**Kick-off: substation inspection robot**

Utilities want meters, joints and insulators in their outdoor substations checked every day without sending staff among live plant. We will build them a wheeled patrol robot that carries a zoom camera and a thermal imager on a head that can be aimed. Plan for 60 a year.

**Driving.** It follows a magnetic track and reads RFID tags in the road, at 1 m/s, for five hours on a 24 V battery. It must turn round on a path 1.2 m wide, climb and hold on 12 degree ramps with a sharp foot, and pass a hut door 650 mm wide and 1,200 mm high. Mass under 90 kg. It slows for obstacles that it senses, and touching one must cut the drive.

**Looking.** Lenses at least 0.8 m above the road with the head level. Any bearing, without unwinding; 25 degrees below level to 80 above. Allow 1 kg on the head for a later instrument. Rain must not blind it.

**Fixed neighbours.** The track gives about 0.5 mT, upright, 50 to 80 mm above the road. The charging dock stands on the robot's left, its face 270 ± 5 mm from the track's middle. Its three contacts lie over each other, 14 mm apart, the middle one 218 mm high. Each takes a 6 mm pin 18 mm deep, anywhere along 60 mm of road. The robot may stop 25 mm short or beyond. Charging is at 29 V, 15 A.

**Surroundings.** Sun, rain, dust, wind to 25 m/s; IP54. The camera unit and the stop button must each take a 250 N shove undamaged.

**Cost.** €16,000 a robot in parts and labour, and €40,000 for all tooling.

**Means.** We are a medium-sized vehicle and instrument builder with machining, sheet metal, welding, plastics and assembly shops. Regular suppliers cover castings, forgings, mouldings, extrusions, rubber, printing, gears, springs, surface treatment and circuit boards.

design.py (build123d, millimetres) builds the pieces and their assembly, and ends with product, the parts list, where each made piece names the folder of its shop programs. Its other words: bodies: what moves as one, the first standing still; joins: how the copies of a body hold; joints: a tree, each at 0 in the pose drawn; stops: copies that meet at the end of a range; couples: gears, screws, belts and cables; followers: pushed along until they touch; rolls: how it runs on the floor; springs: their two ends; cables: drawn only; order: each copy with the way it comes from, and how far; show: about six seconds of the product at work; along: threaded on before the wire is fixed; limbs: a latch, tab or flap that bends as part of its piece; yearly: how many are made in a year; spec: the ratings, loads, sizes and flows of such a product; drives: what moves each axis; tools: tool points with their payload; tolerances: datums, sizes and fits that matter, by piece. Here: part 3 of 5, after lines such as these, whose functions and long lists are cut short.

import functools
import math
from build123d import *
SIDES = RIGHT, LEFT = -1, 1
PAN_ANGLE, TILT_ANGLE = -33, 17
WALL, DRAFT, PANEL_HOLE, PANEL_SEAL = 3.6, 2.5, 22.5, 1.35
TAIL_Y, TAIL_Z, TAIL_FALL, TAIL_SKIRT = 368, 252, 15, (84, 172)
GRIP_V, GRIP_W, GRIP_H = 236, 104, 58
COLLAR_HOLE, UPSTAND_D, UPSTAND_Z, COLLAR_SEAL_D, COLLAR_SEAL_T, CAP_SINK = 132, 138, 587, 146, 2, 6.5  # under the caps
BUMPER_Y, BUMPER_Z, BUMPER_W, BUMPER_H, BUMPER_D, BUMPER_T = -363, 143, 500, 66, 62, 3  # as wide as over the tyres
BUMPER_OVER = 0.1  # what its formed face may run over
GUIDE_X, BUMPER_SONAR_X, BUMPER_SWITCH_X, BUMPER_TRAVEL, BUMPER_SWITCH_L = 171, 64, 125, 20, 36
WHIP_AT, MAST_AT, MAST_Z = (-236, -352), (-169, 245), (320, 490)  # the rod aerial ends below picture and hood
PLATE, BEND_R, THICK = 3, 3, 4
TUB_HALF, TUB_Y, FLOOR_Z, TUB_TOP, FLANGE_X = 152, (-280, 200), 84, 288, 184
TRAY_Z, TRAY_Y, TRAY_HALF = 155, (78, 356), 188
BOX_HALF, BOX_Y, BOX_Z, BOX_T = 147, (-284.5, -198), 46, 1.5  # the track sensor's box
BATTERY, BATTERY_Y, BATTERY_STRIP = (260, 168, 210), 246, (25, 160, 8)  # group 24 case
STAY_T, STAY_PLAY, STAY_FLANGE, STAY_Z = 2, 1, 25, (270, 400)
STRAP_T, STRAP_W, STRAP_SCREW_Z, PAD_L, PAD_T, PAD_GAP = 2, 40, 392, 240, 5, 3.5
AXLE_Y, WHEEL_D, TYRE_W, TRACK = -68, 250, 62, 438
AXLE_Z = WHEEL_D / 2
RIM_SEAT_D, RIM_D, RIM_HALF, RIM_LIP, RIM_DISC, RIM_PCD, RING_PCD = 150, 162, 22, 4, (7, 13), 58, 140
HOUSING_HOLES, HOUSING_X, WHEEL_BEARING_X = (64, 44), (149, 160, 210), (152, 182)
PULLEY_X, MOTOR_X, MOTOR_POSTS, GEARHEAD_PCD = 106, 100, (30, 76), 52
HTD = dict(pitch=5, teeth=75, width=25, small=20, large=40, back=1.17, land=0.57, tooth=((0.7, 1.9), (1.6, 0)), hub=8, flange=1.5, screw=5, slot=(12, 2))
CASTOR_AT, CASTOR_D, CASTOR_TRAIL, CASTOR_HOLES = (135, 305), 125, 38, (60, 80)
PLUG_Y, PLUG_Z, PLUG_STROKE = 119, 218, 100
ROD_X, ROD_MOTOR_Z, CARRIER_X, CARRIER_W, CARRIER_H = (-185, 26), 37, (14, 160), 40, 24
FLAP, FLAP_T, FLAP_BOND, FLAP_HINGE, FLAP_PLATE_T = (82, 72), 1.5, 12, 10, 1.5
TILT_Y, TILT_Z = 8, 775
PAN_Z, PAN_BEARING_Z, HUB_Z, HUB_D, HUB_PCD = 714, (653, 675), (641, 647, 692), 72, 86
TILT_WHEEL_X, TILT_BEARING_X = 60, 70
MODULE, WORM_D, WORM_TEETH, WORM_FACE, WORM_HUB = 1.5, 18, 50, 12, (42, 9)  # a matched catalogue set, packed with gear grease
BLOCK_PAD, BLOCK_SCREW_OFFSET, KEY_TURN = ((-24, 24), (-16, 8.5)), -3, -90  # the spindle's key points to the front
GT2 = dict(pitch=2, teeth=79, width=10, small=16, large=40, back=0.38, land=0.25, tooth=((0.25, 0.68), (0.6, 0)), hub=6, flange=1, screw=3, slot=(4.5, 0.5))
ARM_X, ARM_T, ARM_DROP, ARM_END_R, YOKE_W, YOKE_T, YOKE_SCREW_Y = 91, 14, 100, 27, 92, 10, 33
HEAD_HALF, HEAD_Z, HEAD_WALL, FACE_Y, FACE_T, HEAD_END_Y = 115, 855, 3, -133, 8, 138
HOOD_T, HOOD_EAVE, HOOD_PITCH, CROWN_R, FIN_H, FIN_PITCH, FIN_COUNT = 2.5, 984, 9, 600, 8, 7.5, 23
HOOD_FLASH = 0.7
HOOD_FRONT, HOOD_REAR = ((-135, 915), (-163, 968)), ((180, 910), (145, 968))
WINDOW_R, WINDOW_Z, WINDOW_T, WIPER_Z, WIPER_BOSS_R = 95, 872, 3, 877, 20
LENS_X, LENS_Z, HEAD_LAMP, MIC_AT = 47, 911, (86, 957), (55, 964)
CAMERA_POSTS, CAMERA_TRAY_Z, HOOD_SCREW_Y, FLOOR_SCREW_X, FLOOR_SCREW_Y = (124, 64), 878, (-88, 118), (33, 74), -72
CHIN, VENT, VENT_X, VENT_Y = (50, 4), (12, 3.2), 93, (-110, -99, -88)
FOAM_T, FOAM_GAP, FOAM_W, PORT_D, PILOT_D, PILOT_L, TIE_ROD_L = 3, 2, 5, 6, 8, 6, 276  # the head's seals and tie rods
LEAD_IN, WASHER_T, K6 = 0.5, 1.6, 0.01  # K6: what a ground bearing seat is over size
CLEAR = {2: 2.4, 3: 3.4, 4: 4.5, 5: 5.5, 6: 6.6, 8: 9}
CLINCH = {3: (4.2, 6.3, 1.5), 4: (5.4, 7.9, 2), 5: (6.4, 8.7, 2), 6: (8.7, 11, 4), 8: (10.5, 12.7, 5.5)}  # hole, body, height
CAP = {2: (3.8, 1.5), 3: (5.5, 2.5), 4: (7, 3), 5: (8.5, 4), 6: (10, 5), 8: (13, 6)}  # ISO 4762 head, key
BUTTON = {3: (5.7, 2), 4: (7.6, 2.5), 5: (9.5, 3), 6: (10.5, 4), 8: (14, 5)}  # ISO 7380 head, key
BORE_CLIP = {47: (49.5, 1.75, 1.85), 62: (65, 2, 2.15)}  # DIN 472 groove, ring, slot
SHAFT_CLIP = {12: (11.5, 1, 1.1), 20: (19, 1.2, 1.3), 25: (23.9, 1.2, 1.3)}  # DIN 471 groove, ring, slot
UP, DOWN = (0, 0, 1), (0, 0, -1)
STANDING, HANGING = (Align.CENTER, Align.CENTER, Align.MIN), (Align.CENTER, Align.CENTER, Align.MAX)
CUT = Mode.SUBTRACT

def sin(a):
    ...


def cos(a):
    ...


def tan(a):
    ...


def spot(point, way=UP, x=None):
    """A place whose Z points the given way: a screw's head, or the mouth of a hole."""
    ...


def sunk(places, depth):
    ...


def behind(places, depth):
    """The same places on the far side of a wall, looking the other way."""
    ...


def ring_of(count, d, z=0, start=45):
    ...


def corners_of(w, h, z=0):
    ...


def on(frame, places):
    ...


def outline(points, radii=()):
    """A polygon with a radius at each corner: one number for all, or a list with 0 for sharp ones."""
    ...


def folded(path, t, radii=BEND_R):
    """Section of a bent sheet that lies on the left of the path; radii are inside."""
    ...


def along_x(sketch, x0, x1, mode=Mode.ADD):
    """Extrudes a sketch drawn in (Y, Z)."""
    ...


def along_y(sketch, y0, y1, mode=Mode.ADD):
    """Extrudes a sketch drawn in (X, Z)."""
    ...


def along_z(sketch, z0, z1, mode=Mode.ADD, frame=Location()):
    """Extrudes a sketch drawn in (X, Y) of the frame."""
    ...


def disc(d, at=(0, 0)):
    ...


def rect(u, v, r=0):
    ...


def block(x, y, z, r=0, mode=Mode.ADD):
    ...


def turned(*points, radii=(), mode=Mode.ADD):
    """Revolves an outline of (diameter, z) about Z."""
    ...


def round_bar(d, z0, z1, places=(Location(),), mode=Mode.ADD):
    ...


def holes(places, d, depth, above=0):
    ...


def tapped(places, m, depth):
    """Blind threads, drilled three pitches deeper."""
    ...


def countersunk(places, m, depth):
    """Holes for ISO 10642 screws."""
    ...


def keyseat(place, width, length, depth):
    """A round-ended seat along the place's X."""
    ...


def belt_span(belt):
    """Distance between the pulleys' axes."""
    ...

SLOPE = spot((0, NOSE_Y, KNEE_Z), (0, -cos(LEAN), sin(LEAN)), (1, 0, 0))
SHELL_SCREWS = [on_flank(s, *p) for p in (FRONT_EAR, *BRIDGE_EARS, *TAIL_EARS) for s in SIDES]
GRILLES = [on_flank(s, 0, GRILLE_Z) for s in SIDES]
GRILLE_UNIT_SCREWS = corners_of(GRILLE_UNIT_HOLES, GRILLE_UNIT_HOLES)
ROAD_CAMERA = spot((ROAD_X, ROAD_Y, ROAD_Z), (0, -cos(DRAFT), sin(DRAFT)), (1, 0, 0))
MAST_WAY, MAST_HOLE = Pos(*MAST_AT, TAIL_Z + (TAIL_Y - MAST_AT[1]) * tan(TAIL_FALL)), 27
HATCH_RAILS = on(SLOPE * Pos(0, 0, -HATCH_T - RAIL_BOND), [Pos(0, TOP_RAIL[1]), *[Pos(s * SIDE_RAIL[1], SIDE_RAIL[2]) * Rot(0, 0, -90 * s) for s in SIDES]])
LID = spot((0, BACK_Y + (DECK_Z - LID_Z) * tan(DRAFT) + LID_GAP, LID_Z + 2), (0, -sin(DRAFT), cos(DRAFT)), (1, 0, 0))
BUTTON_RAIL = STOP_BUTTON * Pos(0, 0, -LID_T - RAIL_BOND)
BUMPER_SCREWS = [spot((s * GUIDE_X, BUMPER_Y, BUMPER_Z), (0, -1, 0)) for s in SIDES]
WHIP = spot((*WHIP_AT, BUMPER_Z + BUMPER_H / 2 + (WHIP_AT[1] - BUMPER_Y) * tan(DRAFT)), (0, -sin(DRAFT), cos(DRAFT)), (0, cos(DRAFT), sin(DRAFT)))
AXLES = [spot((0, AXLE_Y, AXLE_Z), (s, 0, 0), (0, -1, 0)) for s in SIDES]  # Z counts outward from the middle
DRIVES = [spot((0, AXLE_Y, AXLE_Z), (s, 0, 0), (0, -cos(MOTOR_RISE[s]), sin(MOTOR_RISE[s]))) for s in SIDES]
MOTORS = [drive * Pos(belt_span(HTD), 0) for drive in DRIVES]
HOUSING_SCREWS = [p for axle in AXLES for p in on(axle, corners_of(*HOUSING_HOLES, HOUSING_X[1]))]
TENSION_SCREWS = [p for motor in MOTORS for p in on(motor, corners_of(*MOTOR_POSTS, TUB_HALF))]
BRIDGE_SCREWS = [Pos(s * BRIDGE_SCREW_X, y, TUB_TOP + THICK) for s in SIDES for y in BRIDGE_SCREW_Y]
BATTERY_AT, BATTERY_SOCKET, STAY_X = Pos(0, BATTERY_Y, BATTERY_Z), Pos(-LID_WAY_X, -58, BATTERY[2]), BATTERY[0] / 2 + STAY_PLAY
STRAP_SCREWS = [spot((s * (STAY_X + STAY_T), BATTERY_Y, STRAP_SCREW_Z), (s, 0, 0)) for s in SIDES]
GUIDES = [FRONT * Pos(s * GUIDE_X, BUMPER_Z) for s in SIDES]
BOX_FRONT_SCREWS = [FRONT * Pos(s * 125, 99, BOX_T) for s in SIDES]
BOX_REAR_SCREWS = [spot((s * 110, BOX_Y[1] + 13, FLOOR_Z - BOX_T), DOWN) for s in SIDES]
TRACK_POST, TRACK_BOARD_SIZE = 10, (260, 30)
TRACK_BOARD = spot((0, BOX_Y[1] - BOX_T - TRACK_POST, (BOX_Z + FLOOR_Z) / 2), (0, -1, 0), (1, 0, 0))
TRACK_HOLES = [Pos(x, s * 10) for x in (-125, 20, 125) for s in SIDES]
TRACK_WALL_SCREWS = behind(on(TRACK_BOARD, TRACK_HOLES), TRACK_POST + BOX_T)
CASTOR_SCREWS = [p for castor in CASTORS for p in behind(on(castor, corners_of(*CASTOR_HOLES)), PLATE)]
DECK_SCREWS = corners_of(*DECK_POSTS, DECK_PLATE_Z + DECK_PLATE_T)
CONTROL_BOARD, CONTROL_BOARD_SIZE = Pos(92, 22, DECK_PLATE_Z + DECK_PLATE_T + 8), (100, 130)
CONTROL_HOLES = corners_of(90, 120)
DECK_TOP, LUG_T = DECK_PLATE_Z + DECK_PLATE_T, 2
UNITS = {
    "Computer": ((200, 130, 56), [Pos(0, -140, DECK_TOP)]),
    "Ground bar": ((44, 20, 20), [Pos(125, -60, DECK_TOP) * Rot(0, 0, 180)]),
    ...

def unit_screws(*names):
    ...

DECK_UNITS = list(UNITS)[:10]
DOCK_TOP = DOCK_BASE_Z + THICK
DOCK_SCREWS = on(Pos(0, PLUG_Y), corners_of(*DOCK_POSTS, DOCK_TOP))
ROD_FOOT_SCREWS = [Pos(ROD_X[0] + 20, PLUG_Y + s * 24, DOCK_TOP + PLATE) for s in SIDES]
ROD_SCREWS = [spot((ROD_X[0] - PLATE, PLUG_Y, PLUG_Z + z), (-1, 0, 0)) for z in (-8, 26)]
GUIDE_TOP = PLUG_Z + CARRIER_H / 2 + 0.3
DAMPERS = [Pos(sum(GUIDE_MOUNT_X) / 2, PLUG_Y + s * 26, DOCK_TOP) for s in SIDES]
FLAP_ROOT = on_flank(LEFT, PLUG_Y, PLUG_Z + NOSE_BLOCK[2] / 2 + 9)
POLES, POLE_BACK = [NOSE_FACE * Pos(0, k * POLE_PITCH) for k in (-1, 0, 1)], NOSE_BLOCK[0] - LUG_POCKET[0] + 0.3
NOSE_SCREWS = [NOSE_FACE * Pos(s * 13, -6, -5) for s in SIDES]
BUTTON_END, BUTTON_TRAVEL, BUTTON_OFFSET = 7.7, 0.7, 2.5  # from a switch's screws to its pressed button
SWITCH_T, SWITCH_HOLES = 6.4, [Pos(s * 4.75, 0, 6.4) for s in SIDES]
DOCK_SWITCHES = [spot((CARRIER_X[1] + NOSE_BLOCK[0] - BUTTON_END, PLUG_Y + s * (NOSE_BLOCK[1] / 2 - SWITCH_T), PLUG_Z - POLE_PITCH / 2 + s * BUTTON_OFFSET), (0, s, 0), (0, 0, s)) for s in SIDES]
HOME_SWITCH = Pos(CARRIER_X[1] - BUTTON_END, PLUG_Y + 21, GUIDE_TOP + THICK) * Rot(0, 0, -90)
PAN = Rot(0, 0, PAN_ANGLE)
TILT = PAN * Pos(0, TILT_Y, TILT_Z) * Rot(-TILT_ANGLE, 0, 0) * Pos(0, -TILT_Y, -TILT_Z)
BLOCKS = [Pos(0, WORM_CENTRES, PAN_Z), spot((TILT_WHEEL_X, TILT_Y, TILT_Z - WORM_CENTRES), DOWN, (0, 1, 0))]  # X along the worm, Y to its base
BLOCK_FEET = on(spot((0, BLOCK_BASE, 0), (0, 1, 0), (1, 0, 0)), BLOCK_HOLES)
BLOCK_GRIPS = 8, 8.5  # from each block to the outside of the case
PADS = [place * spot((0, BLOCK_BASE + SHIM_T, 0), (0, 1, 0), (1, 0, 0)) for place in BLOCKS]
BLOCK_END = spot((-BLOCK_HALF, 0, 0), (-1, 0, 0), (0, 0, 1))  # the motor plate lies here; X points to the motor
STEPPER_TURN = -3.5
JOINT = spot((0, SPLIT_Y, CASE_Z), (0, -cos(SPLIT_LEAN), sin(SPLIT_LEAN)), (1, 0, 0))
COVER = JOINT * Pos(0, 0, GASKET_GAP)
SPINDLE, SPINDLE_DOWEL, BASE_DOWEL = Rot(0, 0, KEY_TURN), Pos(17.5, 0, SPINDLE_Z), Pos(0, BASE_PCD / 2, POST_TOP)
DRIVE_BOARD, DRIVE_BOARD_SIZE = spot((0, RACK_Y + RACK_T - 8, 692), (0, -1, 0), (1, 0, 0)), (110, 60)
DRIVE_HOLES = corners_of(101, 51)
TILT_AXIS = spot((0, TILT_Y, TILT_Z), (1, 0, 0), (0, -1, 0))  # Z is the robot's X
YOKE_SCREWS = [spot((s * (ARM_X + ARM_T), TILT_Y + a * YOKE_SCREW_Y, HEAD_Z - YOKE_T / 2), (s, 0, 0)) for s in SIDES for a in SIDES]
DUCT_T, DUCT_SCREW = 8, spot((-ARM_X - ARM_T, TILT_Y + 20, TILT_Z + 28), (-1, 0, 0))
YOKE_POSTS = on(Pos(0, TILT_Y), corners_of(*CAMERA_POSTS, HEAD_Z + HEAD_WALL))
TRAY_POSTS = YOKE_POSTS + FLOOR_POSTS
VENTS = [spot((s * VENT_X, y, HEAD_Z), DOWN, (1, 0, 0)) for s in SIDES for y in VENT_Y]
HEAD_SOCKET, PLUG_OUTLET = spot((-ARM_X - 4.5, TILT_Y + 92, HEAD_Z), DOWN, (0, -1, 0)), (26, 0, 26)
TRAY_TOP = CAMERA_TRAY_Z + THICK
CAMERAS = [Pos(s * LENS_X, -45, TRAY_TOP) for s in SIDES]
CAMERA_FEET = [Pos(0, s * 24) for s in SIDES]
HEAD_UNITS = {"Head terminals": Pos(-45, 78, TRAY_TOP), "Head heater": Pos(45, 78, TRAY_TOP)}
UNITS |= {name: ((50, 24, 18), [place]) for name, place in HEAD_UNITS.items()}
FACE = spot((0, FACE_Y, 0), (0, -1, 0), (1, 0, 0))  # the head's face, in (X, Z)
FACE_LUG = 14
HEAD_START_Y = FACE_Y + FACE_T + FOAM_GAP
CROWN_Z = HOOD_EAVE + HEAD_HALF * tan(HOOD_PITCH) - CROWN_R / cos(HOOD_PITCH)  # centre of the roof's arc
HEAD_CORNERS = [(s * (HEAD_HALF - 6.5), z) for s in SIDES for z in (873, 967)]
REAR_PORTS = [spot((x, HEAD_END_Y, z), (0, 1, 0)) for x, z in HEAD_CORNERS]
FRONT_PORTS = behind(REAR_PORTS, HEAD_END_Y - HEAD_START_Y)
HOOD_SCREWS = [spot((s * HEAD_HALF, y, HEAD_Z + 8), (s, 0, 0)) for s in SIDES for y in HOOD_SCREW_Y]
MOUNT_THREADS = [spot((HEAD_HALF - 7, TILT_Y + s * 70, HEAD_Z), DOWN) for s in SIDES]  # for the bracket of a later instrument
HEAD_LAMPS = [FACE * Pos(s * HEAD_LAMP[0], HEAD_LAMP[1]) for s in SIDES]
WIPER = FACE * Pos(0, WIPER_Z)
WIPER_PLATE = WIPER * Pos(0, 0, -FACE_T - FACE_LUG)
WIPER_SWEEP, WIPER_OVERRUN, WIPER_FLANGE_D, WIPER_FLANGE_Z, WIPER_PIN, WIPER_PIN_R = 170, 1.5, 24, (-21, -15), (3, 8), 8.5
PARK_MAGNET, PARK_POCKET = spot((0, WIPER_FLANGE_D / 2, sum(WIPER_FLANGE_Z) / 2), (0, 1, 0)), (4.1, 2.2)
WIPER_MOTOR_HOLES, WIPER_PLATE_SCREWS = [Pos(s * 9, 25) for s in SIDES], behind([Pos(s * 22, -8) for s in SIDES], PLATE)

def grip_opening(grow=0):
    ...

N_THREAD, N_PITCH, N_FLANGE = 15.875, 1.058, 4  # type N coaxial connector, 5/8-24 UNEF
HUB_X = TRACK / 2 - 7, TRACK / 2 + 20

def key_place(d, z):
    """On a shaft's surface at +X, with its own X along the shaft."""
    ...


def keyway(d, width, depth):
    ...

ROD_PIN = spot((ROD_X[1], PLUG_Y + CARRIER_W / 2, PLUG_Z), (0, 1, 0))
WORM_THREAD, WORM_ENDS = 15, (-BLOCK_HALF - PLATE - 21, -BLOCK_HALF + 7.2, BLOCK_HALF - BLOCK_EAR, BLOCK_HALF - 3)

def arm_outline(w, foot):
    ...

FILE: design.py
def make_arm_cover():
    x = -ARM_X - ARM_T
    points = arm_outline(3, 0)
    with BuildPart() as cover:
        along_x(outline(points[:3] + points[5:], [0, 20, 4, 4, 20]), x - DUCT_T, x)
        along_x(disc(40, (TILT_Y, TILT_Z)) + rect((TILT_Y - 8, TILT_Y + 8), (TILT_Z, HEAD_Z - 15), 6), x - DUCT_T + 2, x, CUT)
        holes(YOKE_SCREWS[:2], CLEAR[5], 0, DUCT_T)
        holes([DUCT_SCREW], CLEAR[4], 0, DUCT_T)
    return cover.part


def make_yoke():
    with BuildPart() as yoke:
        block((-ARM_X, ARM_X), (TILT_Y - YOKE_W / 2, TILT_Y + YOKE_W / 2), (HEAD_Z - YOKE_T, HEAD_Z))
        holes(YOKE_POSTS, CLEAR[4], 20)
        tapped(sunk(YOKE_SCREWS, ARM_T), 5, 15)
    return yoke.part


# Head


def head_outline(w):
    half, r = HEAD_HALF - w, CROWN_R - 0.6 - FIN_H - w
    eave = CROWN_Z + math.sqrt(r * r - half * half)
    with BuildSketch() as section:
        with BuildLine():
            Polyline((-half, eave), (-half, HEAD_Z + w), (half, HEAD_Z + w), (half, eave))
            RadiusArc((half, eave), (-half, eave), -r)
        make_face()
        fillet(section.vertices(), 2 if w else 4)
    return section.sketch


def finned_outline():
    """The ribs keep an air gap under the sun hood."""
    with BuildSketch() as section:
        with Locations((0, HOOD_EAVE)), GridLocations(FIN_PITCH, 0, FIN_COUNT, 1):
            Rectangle(3, 40)
        add(disc(2 * (CROWN_R - 0.6), (0, CROWN_Z)), mode=Mode.INTERSECT)
        add(head_outline(0))
    return section.sketch


def head_room(w=HEAD_WALL):
    """The inside of the profile, with a boss for a tie rod in each corner."""
    with BuildSketch() as room:
        add(head_outline(w))
        with Locations(*[(x + math.copysign(10, x), z + math.copysign(10, z - 900)) for x, z in HEAD_CORNERS]):
            RectangleRounded(33, 33, 5, mode=CUT)
    return room.sketch


def head_profile():
    return finned_outline() - head_room() - [disc(PORT_D, corner) for corner in HEAD_CORNERS]


def make_head_case():
    ports, seat, depth = FRONT_PORTS + REAR_PORTS, PILOT_D + 0.2, PILOT_L - FOAM_GAP
    with BuildPart() as case:
        along_y(head_profile(), HEAD_START_Y, HEAD_END_Y)
        holes(ports, seat, depth)  # they place the face and the back
        with Locations(*sunk(ports, depth)):
            Cone(0, seat / 2, seat / 2 / tan(59), align=(Align.CENTER, Align.CENTER, Align.MAX), mode=CUT)
        tapped(HOOD_SCREWS + MOUNT_THREADS, 4, 8)
        holes(TRAY_POSTS, CLEAR[4], HEAD_WALL)
        holes([HEAD_SOCKET], 12, HEAD_WALL)
        for vent in VENTS:
            keyseat(vent, VENT[1], VENT[0], HEAD_WALL)
    return case.part


def make_head_gasket():
    """Closed-cell EPDM foam, self-adhesive on one side; the tie rods squeeze it by a third, down to the pilots."""
    with BuildPart() as gasket:
        along_z(head_outline(0) - head_room(FOAM_W), 0, FOAM_T)
        holes([Pos(x, z) for x, z in HEAD_CORNERS], PILOT_D, 0, FOAM_T)
    return gasket.part


def make_head_back():
    with BuildPart() as back:
        along_z(head_outline(0), 0, THICK)
        holes([Pos(x, z) for x, z in HEAD_CORNERS], CLEAR[4], 0, THICK)
    return back.part


def window_outline(w=0):
    with BuildSketch() as window:
        add(disc(2 * (WINDOW_R - w), (0, WINDOW_Z)))
        add(rect((-120, 120), (WINDOW_Z + w, 1000)), mode=Mode.INTERSECT)
        add(disc(2 * (WIPER_BOSS_R + w), (0, WIPER_Z)), mode=CUT)
        fillet(window.vertices().group_by(Axis.Y)[0], 2.5 - w)
    return window.sketch


def make_face_plate():
    """Drawn in (X, Z) of the head, with its face at Z = 0."""
    back, pilots = -FACE_T - FACE_LUG, behind([Pos(x, z) for x, z in HEAD_CORNERS], FACE_T + PILOT_L)
    with BuildPart() as plate:
        along_z(finned_outline(), -FACE_T, 0)
        along_z(finned_outline() - disc(2 * (CROWN_R - FIN_H - 5), (0, CROWN_Z)) - rect((-120, 120), (800, 972)), 0, 6)  # brow
        along_z(window_outline(), -WINDOW_T - 1, 0, CUT)
        block((-CHIN[0] / 2, CHIN[0] / 2), (HEAD_Z - CHIN[1], HEAD_Z + CHIN[1]), (-FACE_T, 0), 1.5)
        fillet([e for e in plate.edges().filter_by(Axis.Z) if abs(e.center().Y - HEAD_Z) < 0.01 and abs(e.center().X) < CHIN[0]], 2.2)
        round_bar(PILOT_D, -PILOT_L, 0, pilots)
        tapped(pilots, 4, 10)
        block((-28, 28), (862, 889), (back, -FACE_T), 3)  # seat of the wiper drive
        holes([Pos(s * LENS_X, LENS_Z) for s in SIDES], 54, FACE_T)
        holes(on(FACE.inverse(), HEAD_LAMPS), 30.2, FACE_T)
        holes([Pos(*MIC_AT)], 10.2, FACE_T)
        holes([Pos(0, WIPER_Z)], 14, -back)
        room = WIPER_FLANGE_D / 2 + 1
        along_z(rect((-room, room), (WIPER_Z - room, WIPER_Z + 30), [room - 1, room - 1]), back, WIPER_FLANGE_Z[1] + 1, CUT)
        tapped(on(FACE.inverse() * WIPER_PLATE, sunk(WIPER_PLATE_SCREWS, PLATE)), 3, 8)
    return plate.part


def make_window_mask():
    with BuildPart() as mask:
        along_z(window_outline(0.3), 0, 1)
        holes([Pos(s * LENS_X, LENS_Z) for s in SIDES], 48, 0, 1)
    return mask.part


def make_lens_ring():
    """Holds the germanium window in a hole of the glass."""
    with BuildPart() as ring:
        turned((47, 0), (55, 0), (55, WINDOW_T), (50.2, WINDOW_T), (50.2, 1), (47, 1))
    return ring.part


def hood_flash():
    """The wedge that is sunk into each side of the hood, in (Y, Z)."""
    return outline([(-92, 958), (-92, 948), (70, 902), (86, 840), (136, 840), (108, 932)], [3, 3, 20, 0, 0, 24])


def make_hood():
    ridge = HOOD_EAVE + HEAD_HALF * tan(HOOD_PITCH)
    roof = [(-HEAD_HALF, HEAD_Z), (-HEAD_HALF, HOOD_EAVE), (0, ridge), (HEAD_HALF, HOOD_EAVE), (HEAD_HALF, HEAD_Z)]
    (chin, peak), (bulge, nape) = HOOD_FRONT, HOOD_REAR
    side = [(chin[0], 850), chin, peak, (peak[0], 1010), (nape[0], 1010), nape, bulge, (bulge[0] - 8, 850)]
    with BuildPart() as hood:
        along_y(folded(roof, HOOD_T, [10, CROWN_R, 10]), -200, 200)
        along_x(outline(side, [0, 60, 20, 0, 0, 15, 120]), -130, 130, Mode.INTERSECT)
        for s in SIDES:
            along_x(hood_flash(), *sorted((s * (HEAD_HALF + HOOD_T - HOOD_FLASH), s * 130)), CUT)
        holes(HOOD_SCREWS, CLEAR[4], 0, HOOD_T)
    return hood.part


def make_camera_tray():
    with BuildPart() as tray:
        block((-88, 88), (-80, 96), (CAMERA_TRAY_Z, TRAY_TOP), 6)
        countersunk(sunk(TRAY_POSTS, HEAD_Z + HEAD_WALL - TRAY_TOP), 4, THICK)
        holes([p for camera in CAMERAS for p in on(camera, CAMERA_FEET)], CLEAR[4], THICK)
        holes(unit_screws(*HEAD_UNITS), 4, 8)
    return tray.part


SPINDLE_SET_SCREW, WIPER_SET_SCREW = spot((2.5, 0, sum(WIPER_FLANGE_Z) / 2), (1, 0, 0)), spot((4, 0, 7), (1, 0, 0))
WIPER_PIN_HOLE = spot((-WIPER_PIN_R, 0, WIPER_FLANGE_Z[0]), DOWN)


def stop_window():
    """The way of the stop pin, whose two flanks end the wiper's travel with the blade still on the glass."""
    r, reach = WIPER_PIN[0] / 2, WIPER_PIN_R + WIPER_PIN[0]
    with BuildSketch(mode=Mode.PRIVATE) as window:
        add(Rot(0, 0, WIPER_OVERRUN) * rect((-15, 0), (-r, 15)))
        add(Rot(0, 0, 180 - WIPER_SWEEP - WIPER_OVERRUN) * rect((0, 15), (-r, 15)))
        Circle(reach, mode=Mode.INTERSECT)
        Circle(6)
    return window.sketch


def make_wiper_plate():
    """The wiper drive comes out backward on this plate, and the window stays in"""
    half = [(28, -15), (28, 9), (16, 9), (16, 33)]
    with BuildPart() as plate:
        along_z(outline(half + [(-x, y) for x, y in half[::-1]], 3), -PLATE, 0)
        along_z(stop_window(), -PLATE, 0, CUT)
        holes(WIPER_PLATE_SCREWS, CLEAR[3], PLATE)
        countersunk(WIPER_MOTOR_HOLES, 3, PLATE)
    return plate.part


def make_wiper_spindle():
    """Lengthens the gearmotor's shaft through the bush; groove for a 9 x 1.5 O-ring, flange for the stop pin and the park magnet"""
    d, (z0, z1) = WIPER_FLANGE_D, WIPER_FLANGE_Z
    with BuildPart() as spindle:
        turned((0, z0), (d - 0.6, z0), (d, z0 + 0.3), (d, z1), (11.95, z1), (11.95, -5), (9.6, -5), (9.6, -3), (11.95, -3), (11.95, 1), (11, 2), (7.97, 2), (7.97, 11.5), (7, 12), (0, 12))
        holes([spot((0, 0, z0), DOWN)], 6, 13.5)
        holes([SPINDLE_SET_SCREW], 3, 1, d / 2)
        holes([WIPER_PIN_HOLE], WIPER_PIN[0], z1 - z0)
        holes([PARK_MAGNET], *PARK_POCKET)
    return spindle.part


def make_wiper_arm():
    with BuildPart() as arm:
        round_bar(18, 2, 12)
        block((-WINDOW_R + 2, 0), (-3.5, 4.5), (4, 12), 2)
        fillet([e for e in arm.edges().filter_by(Axis.Z) if -9 < e.center().X < -7], 3.5)
        holes([Pos(0, 0, 12)], 8, 10)
        holes([WIPER_SET_SCREW], 4, 1, 6)
    return arm.part

def make_wiper_blade():
    """An extruded rubber profile, bonded under the arm; its thin lip folds over on the glass, with about 1.3 N."""
    with BuildPart() as blade:
        along_x(outline([(-2.5, 4), (-2.5, 3), (0.15, 3), (0.15, -0.4), (0.85, -0.4), (0.85, 3), (3.5, 3), (3.5, 4)]), -WINDOW_R + 3, -WIPER_BOSS_R - 3)
    return blade.part


def make_board(size, places):
    with BuildPart() as board:
        block((-size[0] / 2, size[0] / 2), (-size[1] / 2, size[1] / 2), (0, 1.6))
        holes(places, 3.2, 0, 1.6)
    return board.part


def make_track_board():
    return make_board(TRACK_BOARD_SIZE, TRACK_HOLES)


def make_control_board():
    return make_board(CONTROL_BOARD_SIZE, CONTROL_HOLES)


def make_drive_board():
    return make_board(DRIVE_BOARD_SIZE, DRIVE_HOLES)


# Standard parts


def hexagon(across_flats, z0, z1, mode=Mode.ADD):
    with BuildSketch(Plane.XY.offset(z0), mode=Mode.PRIVATE) as section:
        RegularPolygon(across_flats / 2, 6, major_radius=False)
    along_z(section.sketch, z0, z1, mode)


SPANNER = {3: (5.5, 2.4), 4: (7, 3.2), 5: (8, 4.7), 6: (10, 5.2), 8: (13, 6.8)}  # across flats, height of nut
PAN_HEAD = {2: (4, 1.6), 2.2: (4.2, 1.8), 2.9: (5.5, 2.4)}


@functools.cache
def standard(name):
    """A screw, nut or pin from its designation."""
    kind, size = name.split()
    d, length = ([float(n) for n in size.lstrip("M").split("x")] + [0])[:2]
    with BuildPart() as part:
        if kind == "ISO4762":
            turned((0, -length), (d, -length), (d, 0), (CAP[d][0], 0), (CAP[d][0], 0.9 * d), (CAP[d][0] - 0.2 * d, d), (0, d))
            hexagon(CAP[d][1], 0.45 * d, d, CUT)
        elif kind == "ISO7380":
            head, key = BUTTON[d]
            turned((0, -length), (d, -length), (d, 0), (head, 0), (head, 0.2 * d), (0.7 * head, 0.55 * d), (0, 0.55 * d), radii=[0, 0, 0, 0, 0, 0.3 * d])
            hexagon(key, 0.2 * d, d, CUT)
        elif kind == "ISO10642":
            turned((0, -length), (d, -length), (d, -0.62 * d), (2.24 * d, 0), (0, 0))
            hexagon(BUTTON[d][1], -0.4 * d, 0, CUT)
        elif kind in ("ISO7045", "TAPPING"):
            turned((0, -length), (d, -length), (d, 0), (PAN_HEAD[d][0], 0), PAN_HEAD[d], (0, PAN_HEAD[d][1]), radii=[0, 0, 0, 0, 0.8])
            for turn in (0, 90):
                along_z(rect((-d / 2, d / 2), (-0.25, 0.25)), 0.7, 3, CUT, Rot(0, 0, turn))
        elif kind == "ROD":
            round_bar(d, -length, 0)
        elif kind == "ISO4026":
            turned((0, -length), (0.7 * d, -length), (d, 0.15 * d - length), (d, 0), (0, 0))
            hexagon(d / 2, -0.5 * d, 0, CUT)
        elif kind == "ISO4032":
            hexagon(SPANNER[d][0], 0, SPANNER[d][1])
            round_bar(d, 0, 2 * d, mode=CUT)
        elif kind == "ISO7089":
            turned((d + 0.4, 0), (2 * d, 0), (2 * d, WASHER_T), (d + 0.4, WASHER_T))
        elif kind == "CLINCH":
            hole, body, height = CLINCH[d]
            turned((d, -0.9), (hole, -0.9), (hole, 0), (body, 0), (body, height), (d, height))
        elif kind == "STANDOFF":
            turned((d, 0), (CLINCH[d][0], 0), (CLINCH[d][0], length), (d, length))
        elif kind == "ORING":
            Torus((d + length) / 2, length / 2)
        else:
            round_bar(d, 0, length)
    return part.part


def make_bearing(ring, bore, outside, width):
    parting = bore + 0.32 * (outside - bore)
    d0, d1 = (bore, parting) if ring == "inner" else (parting + 0.6, outside)
    with BuildPart() as bearing:
        turned((d0, 0), (d1, 0), (d1, width), (d0, width))
        chamfer(bearing.edges().filter_by(GeomType.CIRCLE).filter_by(lambda e: abs(2 * e.radius - (bore if ring == "inner" else outside)) < 0.01), 0.3)
    return bearing.part


def make_lip_seal(shaft, outside, width):
    with BuildPart() as seal:
        turned((outside + 0.2, 0), (outside + 0.2, width), (shaft + 2, width), (shaft, width / 2), (shaft + 4, width / 2), (shaft + 4, width - 1.5), (outside - 3, width - 1.5), (outside - 3, 0))
    return seal.part


def make_circlip(d):
    """DIN 472 for a bore or DIN 471 for a shaft, as it lies in its groove."""
    groove, t, _ = (BORE_CLIP | SHAFT_CLIP)[d]
    other = groove - 0.17 * d if d in BORE_CLIP else groove + 0.21 * d
    with BuildPart() as clip:
        round_bar(max(groove, other), 0, t)
        round_bar(min(groove, other), 0, t, mode=CUT)
        block((0, d), (-0.08 * d, 0.08 * d), (0, t), mode=CUT)
    return clip.part


def make_key(width, length, height=None):
    """DIN 6885 A, with its underside at Z = 0."""
    with BuildPart() as key:
        with BuildSketch():
            SlotOverall(length, width)
        extrude(amount=height or width)
    return key.part


def make_standoff(m, length):
    with BuildPart() as standoff:
        hexagon(SPANNER[m][0], 0, length)
        round_bar(m, 0, length, mode=CUT)
    return standoff.part


def make_ring_nut(thread, outside, height, face=None):
    """Face: the diameter that bears on a bearing's inner ring."""
    with BuildPart() as nut:
        turned((thread, 0), *([(face, 0), (outside, 2)] if face else [(outside, 0)]), (outside, height), (thread, height))
        for place in ring_of(4, outside):
            along_z(rect((-1, 1), (-1.5, 1.5)), 0, height, CUT, place)
    return nut.part


def make_rivet_nut():
    with BuildPart() as nut:
        turned((4, -10), (6, -10), (6, 0), (9, 0), (9, 1), (4.7, 1), (4.7, -5.5), (4, -5.5))
    return nut.part


def make_lid_nut():
    """Bonded in from the inside, where only its flange stands out, so that nut and screw stay 7 mm from the battery."""
    with BuildPart() as nut:
        turned((4, -WALL - 1), (12, -WALL - 1), (12, -WALL), (5.9, -WALL), (5.9, 1), (4, 1))
    return nut.part


def make_turned(*points, radii=()):
    """A round bought part, from its outline of (diameter, z)."""
    with BuildPart() as part:
        turned(*points, radii=radii)
    return part.part


def make_flat_seal(inside, outside):
    """1.5 thick, and squeezed by a tenth."""
    return make_turned((inside, PANEL_SEAL - 1.5), (outside, PANEL_SEAL - 1.5), (outside, PANEL_SEAL), (inside, PANEL_SEAL))


def make_cable_seal(bore, length):
    """A rubber plug for the head's two cables, a tenth larger than its bore."""
    with BuildPart() as plug:
        round_bar(1.1 * bore, -length, 0)
        keyseat(Location(), 3.6, 7.6, length)
    return plug.part


def make_mast_grommet():
    with BuildPart() as grommet:
        round_bar(MAST_HOLE, -8, 7)
        along_z(disc(MAST_HOLE + 7), 0, 2, frame=Rot(-TAIL_FALL, 0, 0))
        round_bar(23.4, -8, 7, mode=CUT)
    return grommet.part


def make_battery_pad():
    with BuildPart() as pad:
        block((-PAD_L / 2, PAD_L / 2), (-STRAP_W / 2, STRAP_W / 2), (PAD_GAP - PAD_T, PAD_GAP))
    return pad.part


def make_strip(x, y, z):
    with BuildPart() as strip:
        Box(x, y, z, align=STANDING)
    return strip.part


def make_grommet(d, t):
    return make_turned((d - 5, 2), (d + 4, 2), (d + 4, 0), (d, 0), (d, -t), (d + 2, -t), (d, -t - 2), (d - 5, -t - 2))


# Bought units


def pitch_radius(belt, size):
    return belt[size] * belt["pitch"] / math.tau


def make_belt(belt):
    """Round the large pulley at the origin and the small one on +X."""
    r1, r2, span, pitch = pitch_radius(belt, "large"), pitch_radius(belt, "small"), belt_span(belt), belt["pitch"]
    slope = math.asin((r1 - r2) / span)
    wrap, run, length = r1 * (math.pi / 2 + slope), span * math.cos(slope), belt["teeth"] * pitch

    def point(s, h):
        """s along the pitch line from -X, and h outside it."""
        s = (s + length / 2) % length - length / 2
        along = min(max(abs(s) - wrap, 0), run)
        turn = min(abs(s), wrap) / r1 + max(abs(s) - wrap - run, 0) / r2
        radius = r1 + (r2 - r1) * along / run + h
        return span * along / run - radius * math.cos(turn), math.copysign(radius * math.sin(turn), s)

    tooth = [(-u, depth) for u, depth in belt["tooth"][::-1]] + list(belt["tooth"])
    with BuildSketch() as section:
        with BuildLine():
            ends = [point(s, belt["back"]) for s in (-wrap, 0, wrap, wrap + run, length / 2, -wrap - run)]
            ThreePointArc(*ends[:3])
            Line(ends[2], ends[3])
            ThreePointArc(*ends[3:])
            Line(ends[5], ends[0])
        make_face()
        add(outline([point(k * pitch + u, -belt["land"] - depth) for k in range(belt["teeth"]) for u, depth in tooth]), mode=CUT)
    with BuildPart() as loop:
        along_z(section.sketch, -belt["width"] / 2, belt["width"] / 2)
    return loop.part


def belt_middle(belt):
    """From the end of a pulley's hub to the middle of the belt."""
    return belt["hub"] + belt["flange"] + belt["width"] / 2 + belt["pitch"] / 5


def hub_screw(belt, hub):
    return spot((hub / 2, 0, belt["hub"] / 2), (1, 0, 0))


def make_pulley(belt, size, bore, hub, key=None):
    r, count, length = pitch_radius(belt, size) - belt["land"], belt[size], 2 * belt_middle(belt) - belt["hub"]
    (floor, depth), (mouth, _) = belt["tooth"]
    groove = [(r, -mouth - 0.05), (r - depth - 0.1, -floor - 0.1), (r - depth - 0.1, floor + 0.1), (r, mouth + 0.05)]
    start = 180 / count * (size == "small")
    teeth = [(x * cos(a) - y * sin(a), x * sin(a) + y * cos(a)) for a in (start + 360 * k / count for k in range(count)) for x, y in groove]
    with BuildPart() as pulley:
        round_bar(hub, 0, belt["hub"])
        along_z(outline([(x * 0.997, y * 0.997) for x, y in teeth]), belt["hub"], length)
        for z in (belt["hub"], length - belt["flange"]):
            round_bar(round(2 * r + 1.5 * belt["pitch"]), z, z + belt["flange"])
        round_bar(bore, 0, length, mode=CUT)
        if key:
            keyway(bore, *key)
        holes([hub_screw(belt, hub)], belt["screw"], hub / 2)
    return pulley.part


def make_tyre():
    """Solid, with a block tread; it is stretched onto the rim and squeezed between its flanges."""
    half, count = TYRE_W / 2, 30
    side = [(RIM_SEAT_D - 4, RIM_HALF + 1), (RIM_D + 1, RIM_HALF + 1), (RIM_D + 24, half), (WHEEL_D - 6, half), (WHEEL_D, 14)]
    radii = [0, 0, 20, 9, 30]
    with BuildPart() as tyre:
        turned(*[(d, -z) for d, z in side], *side[::-1], radii=radii + radii[::-1])
        for s in SIDES:
            turned((WHEEL_D - 8, s * 8), (WHEEL_D + 2, s * 8), (WHEEL_D + 2, s * 12), (WHEEL_D - 8, s * 12), mode=CUT)
        with Locations(*[p for s in SIDES for p in ring_of(count, WHEEL_D, s * 24, s * 3)]):
            Box(14, 6, 28, mode=CUT)
        with Locations(*ring_of(count, WHEEL_D, 0, 0)):
            Box(8, 4, 18, mode=CUT)
    return tyre.part


CASTOR_AXLE = spot((-CASTOR_TRAIL, 0, CASTOR_D / 2 - TRAY_Z), (0, 1, 0))


def make_castor_plate():
    with BuildPart() as plate:
        block((-42.5, 42.5), (-50, 50), (-PLATE, 0), 7.5)
        turned((0, -PLATE), (46, -PLATE), (59, -8), (12, -8), (12, -17.2), (18, -17.2), (12, -20), (0, -20))
        holes(corners_of(*CASTOR_HOLES), CLEAR[8], PLATE)
    return plate.part


def make_castor_fork():
    x, _, z = CASTOR_AXLE.position
    with BuildPart() as fork:
        along_x(folded([(-22, -120), (-22, -17), (22, -17), (22, -120)], PLATE, 4.5), -60, 40)
        along_y(outline([(-32, -14), (32, -14), (32, -28), (x + 8, z - 22), (x - 20, z - 10), (-32, -28)], [0, 0, 5, 12, 12]), -30, 30, Mode.INTERSECT)
        turned((0, -14), (64, -14), (59, -8.1), (0, -8.1))
        holes([Location()], 12.2, 18)
        round_bar(10, -25, 25, [CASTOR_AXLE])
        for side in SIDES:  # thread guards
            round_bar(30, side * 25, side * 31, [CASTOR_AXLE])
    return fork.part


def make_castor_wheel():
    side = [(10.2, 21.8), (22, 21.8), (22, 8), (82, 8), (95, 18.5), (CASTOR_D, 18.5)]
    return make_turned(*[(d, -z) for d, z in side], *side[::-1], radii=[0] * 5 + [6, 6])


GEARHEAD_SCREWS = ring_of(4, GEARHEAD_PCD)


def make_gearmotor():
    """From the flange inward: gearhead, servo motor, brake and encoder."""
    with BuildPart() as motor:
        turned((14.1, 3), (40, 3), (40, 0), (62, 0), (62, -70), (58, -70), (58, -172), (50, -172), (50, -192), (0, -192), (0, -20.5), (14.1, -20.5))
        block((-30, 30), (-30, 30), (-145, -70), 8)
        holes(GEARHEAD_SCREWS, 5, 10)
    return motor.part


def make_gearmotor_shaft():
    with BuildPart() as shaft:
        turned((0, -20), (14, -20), (14, 37.5), (13, 38), (0, 38))
        keyseat(key_place(14, 19), 5, 25, 3)
    return shaft.part


def make_stepper():
    """NEMA 17, with its encoder on the rear end."""
    with BuildPart() as motor:
        block((-21, 21), (-21, 21), (-48, 0), 5)
        block((-19, 19), (-19, 19), (-66, -48), 6)
        round_bar(22, 0, 2)
        round_bar(5.1, -20.5, 2, mode=CUT)
        holes(corners_of(31, 31), 3, 4.5)
    return motor.part


def make_flatted_shaft(d, z0, z1):
    with BuildPart() as shaft:
        round_bar(d, z0, z1)
        block((d / 2 - 0.5, d), (-d, d), (3, z1), mode=CUT)
    return shaft.part


def make_wiper_motor():
    with BuildPart() as motor:
        block((-16, 16), (-13, 33), (-25, 0), 3)
        round_bar(24.4, 0, 31, [spot((0, 33, -12.5), (0, 1, 0))])
        round_bar(10, 0, 0.8)
        round_bar(6.1, -15.5, 1, mode=CUT)
        holes(WIPER_MOTOR_HOLES, 3, 6)
    return motor.part


PUSH_ROD = spot((ROD_X[0], PLUG_Y, PLUG_Z), (1, 0, 0), UP)
ROD_L = ROD_X[1] - ROD_X[0]


def make_push_rod_case():
    with BuildPart() as case:
        along_z(rect((-17, ROD_MOTOR_Z + 17), (-17, 17), 14), 0, 26)
        round_bar(28, 26, ROD_L - 28)
        round_bar(32, 26, 90, [Pos(ROD_MOTOR_Z, 0)])
        round_bar(18.1, 40, ROD_L, mode=CUT)
        holes(on(PUSH_ROD.inverse(), sunk(ROD_SCREWS, PLATE)), 5, 10)
    return case.part


def make_push_rod():
    with BuildPart() as rod:
        round_bar(18, 40, ROD_L - 14)
        block((-8, 8), (-4, 4), (ROD_L - 14, ROD_L + 8))
        holes([PUSH_ROD.inverse() * ROD_PIN], 6, CARRIER_W)
    return rod.part


SWITCH_BUTTON = spot((-BUTTON_OFFSET, BUTTON_END, SWITCH_T / 2), (0, 1, 0))


def make_microswitch(with_button=True):
    with BuildPart() as switch:
        block((-9.9, 9.9), (-2.9, 7.3), (0, SWITCH_T), 0.4)
        if with_button:
            round_bar(2, -1, BUTTON_TRAVEL, [SWITCH_BUTTON])
        else:
            holes([SWITCH_BUTTON], 2.1, 4.2)
        for x in (-8, 0.8, 8):
            block((x - 0.25, x + 0.25), (-9.3, -2.9), (1.6, 4.8))
        holes(SWITCH_HOLES, 2.35, SWITCH_T)
    return switch.part


def make_bumper_switch():
    with BuildPart() as switch:
        turned((0, -BUMPER_SWITCH_L), (12, -BUMPER_SWITCH_L), (12, 12), (6.1, 12), (6.1, -26), (0, -26))
        turned((12, 0), (18, 0), (18, 4), (12, 4))
    return switch.part


BATTERY_PLUG, PLUG_DEPTH = (36, 16, 48), 16


def make_battery():
    (x, y, z), (across, along) = BATTERY, (BATTERY_PLUG[0] / 2, BATTERY_PLUG[1] / 2 - 0.02)
    with BuildPart() as battery:
        block((-x / 2, x / 2), (-y / 2, y / 2), (0, z), 6)
        chamfer([e for e in battery.edges() if e.center().Z in (0, z)], 2)
        along_z(rect((-across, across), (-along, along)), -PLUG_DEPTH, 0, CUT, BATTERY_SOCKET)
    return battery.part


def make_unit(name):
    """A boxed unit with a lug at each end and a row of terminals."""
    x, y, z = UNITS[name][0]
    with BuildPart() as unit:
        block((-x / 2, x / 2), (-y / 2, y / 2), (0, z), 3)
        block((-x / 2 - 12, x / 2 + 12), (-10, 10), (0, LUG_T), 3)
        block((-x / 3, x / 3), (y / 2 - 8, y / 2), (z - 6, z), mode=CUT)
        holes([Pos(s * (x / 2 + 6), 0, LUG_T) for s in SIDES], CLEAR[4], LUG_T)
    return unit.part


def make_camera(width, height, length):
    """Stands on the tray, with its lens toward -Y."""
    with BuildPart() as camera:
        block((-width / 2, width / 2), (-58, length - 58), (0, height), 3)
        lens = spot((0, -58, LENS_Z - TRAY_TOP), (0, -1, 0))
        round_bar(47, 0, 20, [lens])
        round_bar(38, 17, 20, [lens], CUT)
        holes(behind(CAMERA_FEET, 0), 4, 8)
    return camera.part


def make_grille_unit(*cone):
    """The loudspeaker or the filter fan, seen from the frame."""
    with BuildPart() as unit:
        block((-51, 51), (-51, 51), (0, THICK), 10)
        turned((0, 0), *cone, (0, cone[-1][1]))
        holes(GRILLE_UNIT_SCREWS, CLEAR[4], 0, THICK)
    return unit.part


def make_key_switch():
    with BuildPart() as switch:
        turned((0, -40), (22, -40), (22, 0), (29.5, 0), (29.5, 11), (20, 14), (0, 14))
        block((-1, 1), (-11, 11), (14, 36), 0.8)
    return switch.part


def make_flush_pull():
    with BuildPart() as pull:
        along_z(grip_opening(3), 0, 1)
        along_z(grip_opening(-0.1), -20, 0)
        x, v = GRIP_W / 2 - 5, GRIP_H / 2 - 5
        along_x(outline([(GRIP_V - v - 1, 2), (GRIP_V - v + 14, -18), (GRIP_V + v, -18), (GRIP_V + v, -2), (GRIP_V + 8, -2), (GRIP_V + 8, 2)], [0, 8, 3]), -x, x, CUT)
    return pull.part


def make_window():
    with BuildPart() as window:
        along_z(window_outline(0.3), 0, WINDOW_T)
        holes([Pos(-LENS_X, LENS_Z)], 55.2, 0, WINDOW_T)
    return window.part


def make_slip_ring_rotor():
    with BuildPart() as rotor:
        turned((0, -10), (10, -10), (10, -6), (7.8, -6), (7.8, 19), (0, 19))
        for side in SIDES:
            block((side * 3.6, side * 5), (-5, 5), (10, 19), mode=CUT)
    return rotor.part


def make_index_sensor():
    with BuildPart() as sensor:
        block((-5, 5), (-7, 7), (0, 5), 1)
    return sensor.part


def make_cover_plug():
    with BuildPart() as plug:
        turned((0, -8), (12, -8), (12, 0), (17, 0), (17, 3), (0, 3))
        hexagon(6, -3, 3, CUT)
    return plug.part


def make_head_socket():
    with BuildPart() as socket:
        turned((0, -10), (12, -10), (12, 0), (14.5, 0), (14.5, 11), (12, 11), (12, 2), (0, 2))
        hexagon(15, 0, 2)
    return socket.part


def make_head_plug():
    reach, _, z = PLUG_OUTLET
    with BuildPart() as plug:
        turned((0, 3), (12, 3), (12, 11), (14.5, 11), (14.5, 19), (13, 19), (13, z + 7), (0, z + 7), radii=[0] * 6 + [3])
        round_bar(10, 0, reach, [spot((0, 0, z), (1, 0, 0))])
    return plug.part


def make_sonar():
    with BuildPart() as sonar:
        turned((0, -22), (22, -22), (22, 0), (26, 0), (25, 2.5), (17, 2.5), (17, 1.5), (0, 1.5))
    return sonar.part


def make_aerial_socket():
    with BuildPart() as socket:
        turned((0, -10), (16, -10), (16, 0), (N_THREAD, 0), (N_THREAD, N_FLANGE + 10), (0, N_FLANGE + 10))
        hexagon(19, 0, N_FLANGE)
    return socket.part


def make_rod_aerial():
    length = MAST_Z[1] - MAST_Z[0] - N_FLANGE
    with BuildPart() as aerial:
        turned((0, 11), (N_THREAD, 11), (N_THREAD, 0), (22, 0), (22, 56), (18, 58), (18, length - 20), (20, length - 20), (20, length), (0, length), radii=[0] * 8 + [3])
    return aerial.part


# Where each piece stands. Pairs are listed right before left, and pan before tilt

HERE, FLIP = [Location()], Rot(180, 0, 0)
RIMS = [drive * Pos(0, 0, TRACK / 2) for drive in DRIVES]
GRILLE_FRAMES = sunk(GRILLES, WALL)
WORM_BLOCKS = on(PAN, BLOCKS)
WORM_AXES = [place * spot((0, 0, 0), (1, 0, 0), toward) for place, toward in zip(WORM_BLOCKS, ((0, -1, 0), DOWN))]
WORMS = [WORM_AXES[0] * Rot(0, 0, -WORM_TEETH * (90 + PAN_ANGLE - KEY_TURN)), WORM_AXES[1] * Rot(0, 0, WORM_TEETH * (90 + TILT_ANGLE))]
WORM_WHEELS = [SPINDLE * Pos(0, 0, PAN_Z), TILT * TILT_AXIS * Pos(0, 0, TILT_WHEEL_X)]
STEPPER_PLATES = [place * BLOCK_END for place in WORM_BLOCKS]
WORM_DRIVES = [plate * Rot(0, 0, STEPPER_TURN) * Pos(0, 0, PLATE + 2) for plate in STEPPER_PLATES]
STEPPER_DRIVES = [drive * Pos(belt_span(GT2), 0) for drive in WORM_DRIVES]
TILT_SHAFT, HEAD_FACE, HEAD_WIPER = TILT * TILT_AXIS, TILT * FACE, TILT * WIPER
WIPER_MOTOR = TILT * WIPER_PLATE * Pos(0, 0, -PLATE)
FLAT_TURNS = [Plane(drive.inverse() * worm).x_dir.get_signed_angle(Vector(1, 0, 0)) for drive, worm in zip(WORM_DRIVES, WORMS)]
TOOTH_TURN = 360 / GT2["large"]
WORM_PULLEYS = [drive * Rot(0, 0, round(turn / TOOTH_TURN) * TOOTH_TURN) for drive, turn in zip(WORM_DRIVES, FLAT_TURNS)]  # each set screw over its flat
BLOCK_HEADS = [place * foot * Pos(0, 0, grip) for place, grip in zip(WORM_BLOCKS, BLOCK_GRIPS) for foot in BLOCK_FEET]
RIBS = [Pos(0, 0, TUB_TOP + THICK) * Rot(0, 0, 90 * k) for k in range(4)]
TILT_SEATS = [PAN * spot((0, TILT_Y, TILT_Z), (s, 0, 0)) for s in SIDES]


def each(frames, places):
    return [frame * place for frame in frames for place in places]


def up(frames, *heights):
    return each(frames, [Pos(0, 0, z) for z in heights])


def keys_at(frames, d, z, depth):
    return each(frames, sunk([key_place(d, z)], depth))


def radial(frames, r, z):
    return each(frames, [spot((r, 0, z), (1, 0, 0))])


WHEEL_BEARINGS, PAN_BEARINGS = up(DRIVES, *WHEEL_BEARING_X), up(HERE, *PAN_BEARING_Z)
TILT_BEARINGS, WORM_BEARINGS = up(TILT_SEATS, TILT_BEARING_X), up(WORM_AXES, WORM_ENDS[1] - 7, WORM_ENDS[2])

# Made pieces: material, finish, places
STEEL, ALU, SHEET_ALU, STAINLESS, SHAFT_STEEL = "mild steel S235", "aluminium 6061-T6", "aluminium 5052-H32", "stainless steel 303", "steel C45"
WHITE, WHITE_PLASTIC, DARK, BARE = "white paint", "white plastic", "dark grey paint", "aluminium"
MADE = {
    "Shell": ("ASA", WHITE_PLASTIC, HERE),
    "Hatch": ("ASA", WHITE_PLASTIC, [SLOPE]),
    "Hatch ledge": ("ASA", WHITE_PLASTIC, [SLOPE]),
    "Top rail": (SHEET_ALU, BARE, HATCH_RAILS[:1]),
    "Side rail": (SHEET_ALU, BARE, HATCH_RAILS[1:]),
    "Rear lid": ("ASA", WHITE_PLASTIC, [LID]),
    "Button rail": (SHEET_ALU, BARE, [BUTTON_RAIL]),
    "Collar seal": ("rubber EPDM", "black rubber", [Pos(0, 0, UPSTAND_Z)]),
    "Plug flap": ("rubber EPDM", "light grey rubber", HERE),
    "Flap plate": (SHEET_ALU, WHITE, up([FLAP_ROOT], FLAP_T)),
    "Bumper": ("ASA", WHITE_PLASTIC, HERE),
    "Collar band": ("resin", "#b3141e paint", HERE),
    "Front cap": ("resin", WHITE, HERE),
    "Rear cap": ("resin", WHITE, HERE),
    "Road bezel": (ALU, WHITE, [ROAD_CAMERA]),
    "Grille frame": (SHEET_ALU, "black paint", GRILLE_FRAMES),
    "Tub": (STEEL, DARK, HERE),
    "Front plate": (STEEL, DARK, HERE),
    "Rear plate": (STEEL, DARK, HERE),
    "Tail tray": (STEEL, DARK, HERE),
    "Gusset": (STEEL, DARK, [Pos(s * 24, 0) for s in SIDES]),
    "Arch liner": (STEEL, DARK, [spot((s * TUB_HALF, AXLE_Y, AXLE_Z), (s, 0, 0), (0, s, 0)) for s in SIDES]),
    "Bridge": (STEEL, WHITE, HERE),
    "Long rib": (STEEL, WHITE, RIBS[1::2]),
    "Short rib": (STEEL, WHITE, RIBS[::2]),
    "Post": (STEEL, WHITE, HERE),
    "Post flange": (STEEL, WHITE, HERE),
    "Sensor box": (SHEET_ALU, WHITE, HERE),
    "Battery stay": (STEEL, DARK, [Pos(0, BATTERY_Y) * Rot(0, 0, turn) for turn in (180, 0)]),
    "Battery strap": ("galvanised steel DX51D", "zinc steel", HERE),
    "Deck plate": ("phenolic laminate", "#7a4a1e plastic", HERE),
    "Mast foot": (ALU, BARE, [Pos(*MAST_AT) * Rot(0, 0, -90)]),
    "Bumper beam": ("aluminium 6063-T6", BARE, HERE),
    "Guide bush": ("acetal (POM)", "black plastic", GUIDES),
    "Guide rod": (STAINLESS, "stainless steel", GUIDES),
    "Bumper spring": ("stainless steel 304", "stainless steel", up(GUIDES, 4)),
    "Wheel housing": (ALU, BARE, AXLES),
    "Wheel spacer": (ALU, BARE, up(AXLES, WHEEL_BEARING_X[0] + 14)),
    "Wheel sleeve": (STAINLESS, "stainless steel", up(DRIVES, WHEEL_BEARING_X[0] + 14)),
    "Wheel shaft": (SHAFT_STEEL, "blackened steel", DRIVES),
    "Wheel hub": (SHAFT_STEEL, "zinc steel", DRIVES),
    "Hub cap": (ALU, BARE, up(DRIVES, HUB_X[1])),
    "Rim": (ALU, WHITE, RIMS),
    "Rim ring": (SHEET_ALU, WHITE, up(RIMS, -RIM_HALF - RIM_LIP)),
    "Motor plate": (STEEL, "zinc steel", up(MOTORS, MOTOR_X)),
    "Dock base": (SHEET_ALU, BARE, HERE),
    "Rod mount": (STEEL, "zinc steel", HERE),
    "Lower guide": (ALU, BARE, HERE),
    "Upper guide": (SHEET_ALU, BARE, HERE),
    "Carrier": ("acetal (POM)", "black plastic", HERE),
    "Plug block": ("acetal (POM)", "black plastic", HERE),
    "Pole": ("copper", "nickel", POLES),
    "Pan base": (ALU, WHITE, HERE),
    "Spindle": (STAINLESS, "stainless steel", [SPINDLE]),
    "Pan hub": (ALU, BARE, [PAN]),
    "Pan spacer": (ALU, BARE, up([PAN], PAN_BEARING_Z[0] + 14)),
    "Thrust ring": (STAINLESS, "stainless steel", up(HERE, PAN_BEARING_Z[0] + 14)),
    "Seal sleeve": (STAINLESS, "stainless steel", up([TILT_SHAFT], -ARM_X)),
    "Worm shaft": (STAINLESS, "stainless steel", WORMS),
    "Worm block": (ALU, BARE, WORM_BLOCKS),
    "Worm shim": ("stainless steel 304", "stainless steel", on(PAN, PADS)),
    "Stepper plate": (SHEET_ALU, BARE, STEPPER_PLATES),
    "Pan case": ("aluminium A356", WHITE, [PAN]),
    "Pan cover": ("aluminium A356", WHITE, [PAN * COVER]),
    "Cover gasket": ("rubber EPDM", "black rubber", [PAN * JOINT]),
    "Board rack": (SHEET_ALU, BARE, [PAN]),
    "Tilt shaft": (STAINLESS, "stainless steel", [TILT_SHAFT]),
    "Right arm": (ALU, WHITE, [TILT]),
    "Left arm": (ALU, WHITE, [TILT]),
    "Arm cover": (ALU, WHITE, [TILT]),
    "Yoke": (ALU, WHITE, [TILT]),
    "Head case": ("aluminium 6063-T6", WHITE, [TILT]),
    "Head gasket": ("foam", "black rubber", up([HEAD_FACE], -FACE_T - FOAM_T, FACE_Y - HEAD_END_Y - FOAM_GAP)),
    "Head back": (SHEET_ALU, WHITE, up([HEAD_FACE], FACE_Y - HEAD_END_Y - FOAM_GAP - THICK)),
    "Face plate": (ALU, WHITE, [HEAD_FACE]),
    "Window mask": (SHEET_ALU, "black paint", up([HEAD_FACE], -WINDOW_T - 1)),
    "Lens ring": (ALU, BARE, [HEAD_FACE * Pos(-LENS_X, LENS_Z, -WINDOW_T)]),
    "Hood": (SHEET_ALU, WHITE, [TILT]),
    "Camera tray": (SHEET_ALU, BARE, [TILT]),
    "Wiper plate": (SHEET_ALU, BARE, [TILT * WIPER_PLATE]),
    "Wiper spindle": (STAINLESS, "stainless steel", [HEAD_WIPER]),
    "Wiper arm": (ALU, "light grey paint", [HEAD_WIPER]),
    "Track board": ("FR4", "green", [TRACK_BOARD]),
    "Control board": ("FR4", "green", [CONTROL_BOARD]),
    "Drive board": ("FR4", "green", [PAN * DRIVE_BOARD]),
}

# Standard parts: designation, places
# Machine screws go in with thread locker, which also seals those that pass into the head and the pan case
STANDARD = {
    "Shell washer": ("ISO7089 M6", SHELL_SCREWS),
    "Shell screw": ("ISO7380 M6x16", up(SHELL_SCREWS, WASHER_T)),
    "Ear nut": ("CLINCH M6", behind(SHELL_SCREWS[:2], WALL + PLATE) + behind(SHELL_SCREWS[6:], WALL + THICK)),
    "Bridge ear nut": ("CLINCH M6", behind(SHELL_SCREWS[2:6], WALL + THICK)),
    "Tub nut": ("CLINCH M6", behind(HOUSING_SCREWS, HOUSING_X[1] - TUB_HALF + PLATE) + behind(BRIDGE_SCREWS, THICK + PLATE)),
    "Floor nut": ("CLINCH M4", behind(BOX_REAR_SCREWS, BOX_T + PLATE) + behind(unit_screws("Tag reader"), LUG_T + PLATE)),
    "Front nut": ("CLINCH M4", behind(BOX_FRONT_SCREWS, BOX_T + PLATE) + behind(unit_screws("Wheel driver"), LUG_T + PLATE)),
    "Strap nut": ("CLINCH M5", behind(STRAP_SCREWS, STAY_T + STRAP_T)),
    "Strap screw": ("ISO7380 M5x8", STRAP_SCREWS),
    "Housing screw": ("ISO4762 M6x16", HOUSING_SCREWS),
    "Bridge screw": ("ISO4762 M6x12", BRIDGE_SCREWS),
    "Gearhead screw": ("ISO4762 M5x12", each(up(MOTORS, MOTOR_X + THICK), GEARHEAD_SCREWS)),
    "Motor post screw": ("ISO4762 M6x12", behind(TENSION_SCREWS, TUB_HALF - MOTOR_X)),
    "Tension washer": ("ISO7089 M6", TENSION_SCREWS),
    "Tension screw": ("ISO4762 M6x12", up(TENSION_SCREWS, WASHER_T)),
    "Wheel pulley screw": ("ISO4026 M5x8", radial(DRIVES, 20.5, PULLEY_X + HTD["hub"] / 2)),
    "Motor pulley screw": ("ISO4026 M5x5", radial(MOTORS, 14, PULLEY_X + HTD["hub"] / 2)),
    "Hub screw": ("ISO10642 M6x20", up(DRIVES, HUB_X[1] + 6)),
    "Rim screw": ("ISO4762 M6x14", each(RIMS, ring_of(4, RIM_PCD, RIM_DISC[1]))),
    "Ring screw": ("ISO7380 M4x12", each(RIMS, behind(ring_of(6, RING_PCD, start=0), RIM_HALF + RIM_LIP))),

    "Castor bolt": ("ISO4762 M8x12", CASTOR_SCREWS),
    "Box screw": ("ISO7380 M4x8", BOX_FRONT_SCREWS + BOX_REAR_SCREWS),
    "Track wall screw": ("ISO7380 M3x6", TRACK_WALL_SCREWS),
    "Track board screw": ("ISO4762 M3x6", up(on(TRACK_BOARD, TRACK_HOLES), 1.6)),
    "Tub unit screw": ("ISO4762 M4x8", unit_screws("Wheel driver", "Tag reader")),
    "Deck unit screw": ("ISO4762 M4x10", unit_screws(*DECK_UNITS)),
    "Deck post screw": ("ISO4762 M6x14", behind(DECK_SCREWS, DECK_TOP - TUB_TOP)),
    "Deck washer": ("ISO7089 M6", DECK_SCREWS),
    "Deck screw": ("ISO4762 M6x20", up(DECK_SCREWS, WASHER_T)),
    "Control board screw": ("ISO4762 M3x16", up(on(CONTROL_BOARD, CONTROL_HOLES), 1.6)),
    "Mast screw": ("ISO4762 M8x20", [spot((*MAST_AT, TRAY_Z), DOWN)]),
    "Bumper screw": ("ISO7380 M6x16", up(BUMPER_SCREWS, BUMPER_OVER)),
    "Whip nut": ("ISO4032 M5", behind([WHIP], BUMPER_T)),
    "Dock screw": ("ISO7380 M6x12", DOCK_SCREWS),
    "Dock post screw": ("ISO7380 M6x12", behind(DOCK_SCREWS, DOCK_TOP - TRAY_Z)),
    "Rod foot screw": ("ISO4762 M4x8", ROD_FOOT_SCREWS),
    "Push rod screw": ("ISO4762 M5x10", ROD_SCREWS),
    "Damper screw": ("ISO4762 M4x8", behind(DAMPERS, THICK)),
    "Guide screw": ("ISO4762 M4x40", up(DAMPERS, GUIDE_TOP + THICK - DOCK_TOP)),
    "Plug screw": ("ISO4762 M4x30", NOSE_SCREWS),
    "Pole screw": ("ISO7380 M4x8", behind(POLES, POLE_BACK + 1)),
    "Dock switch screw": ("TAPPING 2.2x13", each(DOCK_SWITCHES, SWITCH_HOLES)),
    "Home switch screw": ("ISO7045 M2x10", on(HOME_SWITCH, SWITCH_HOLES)),
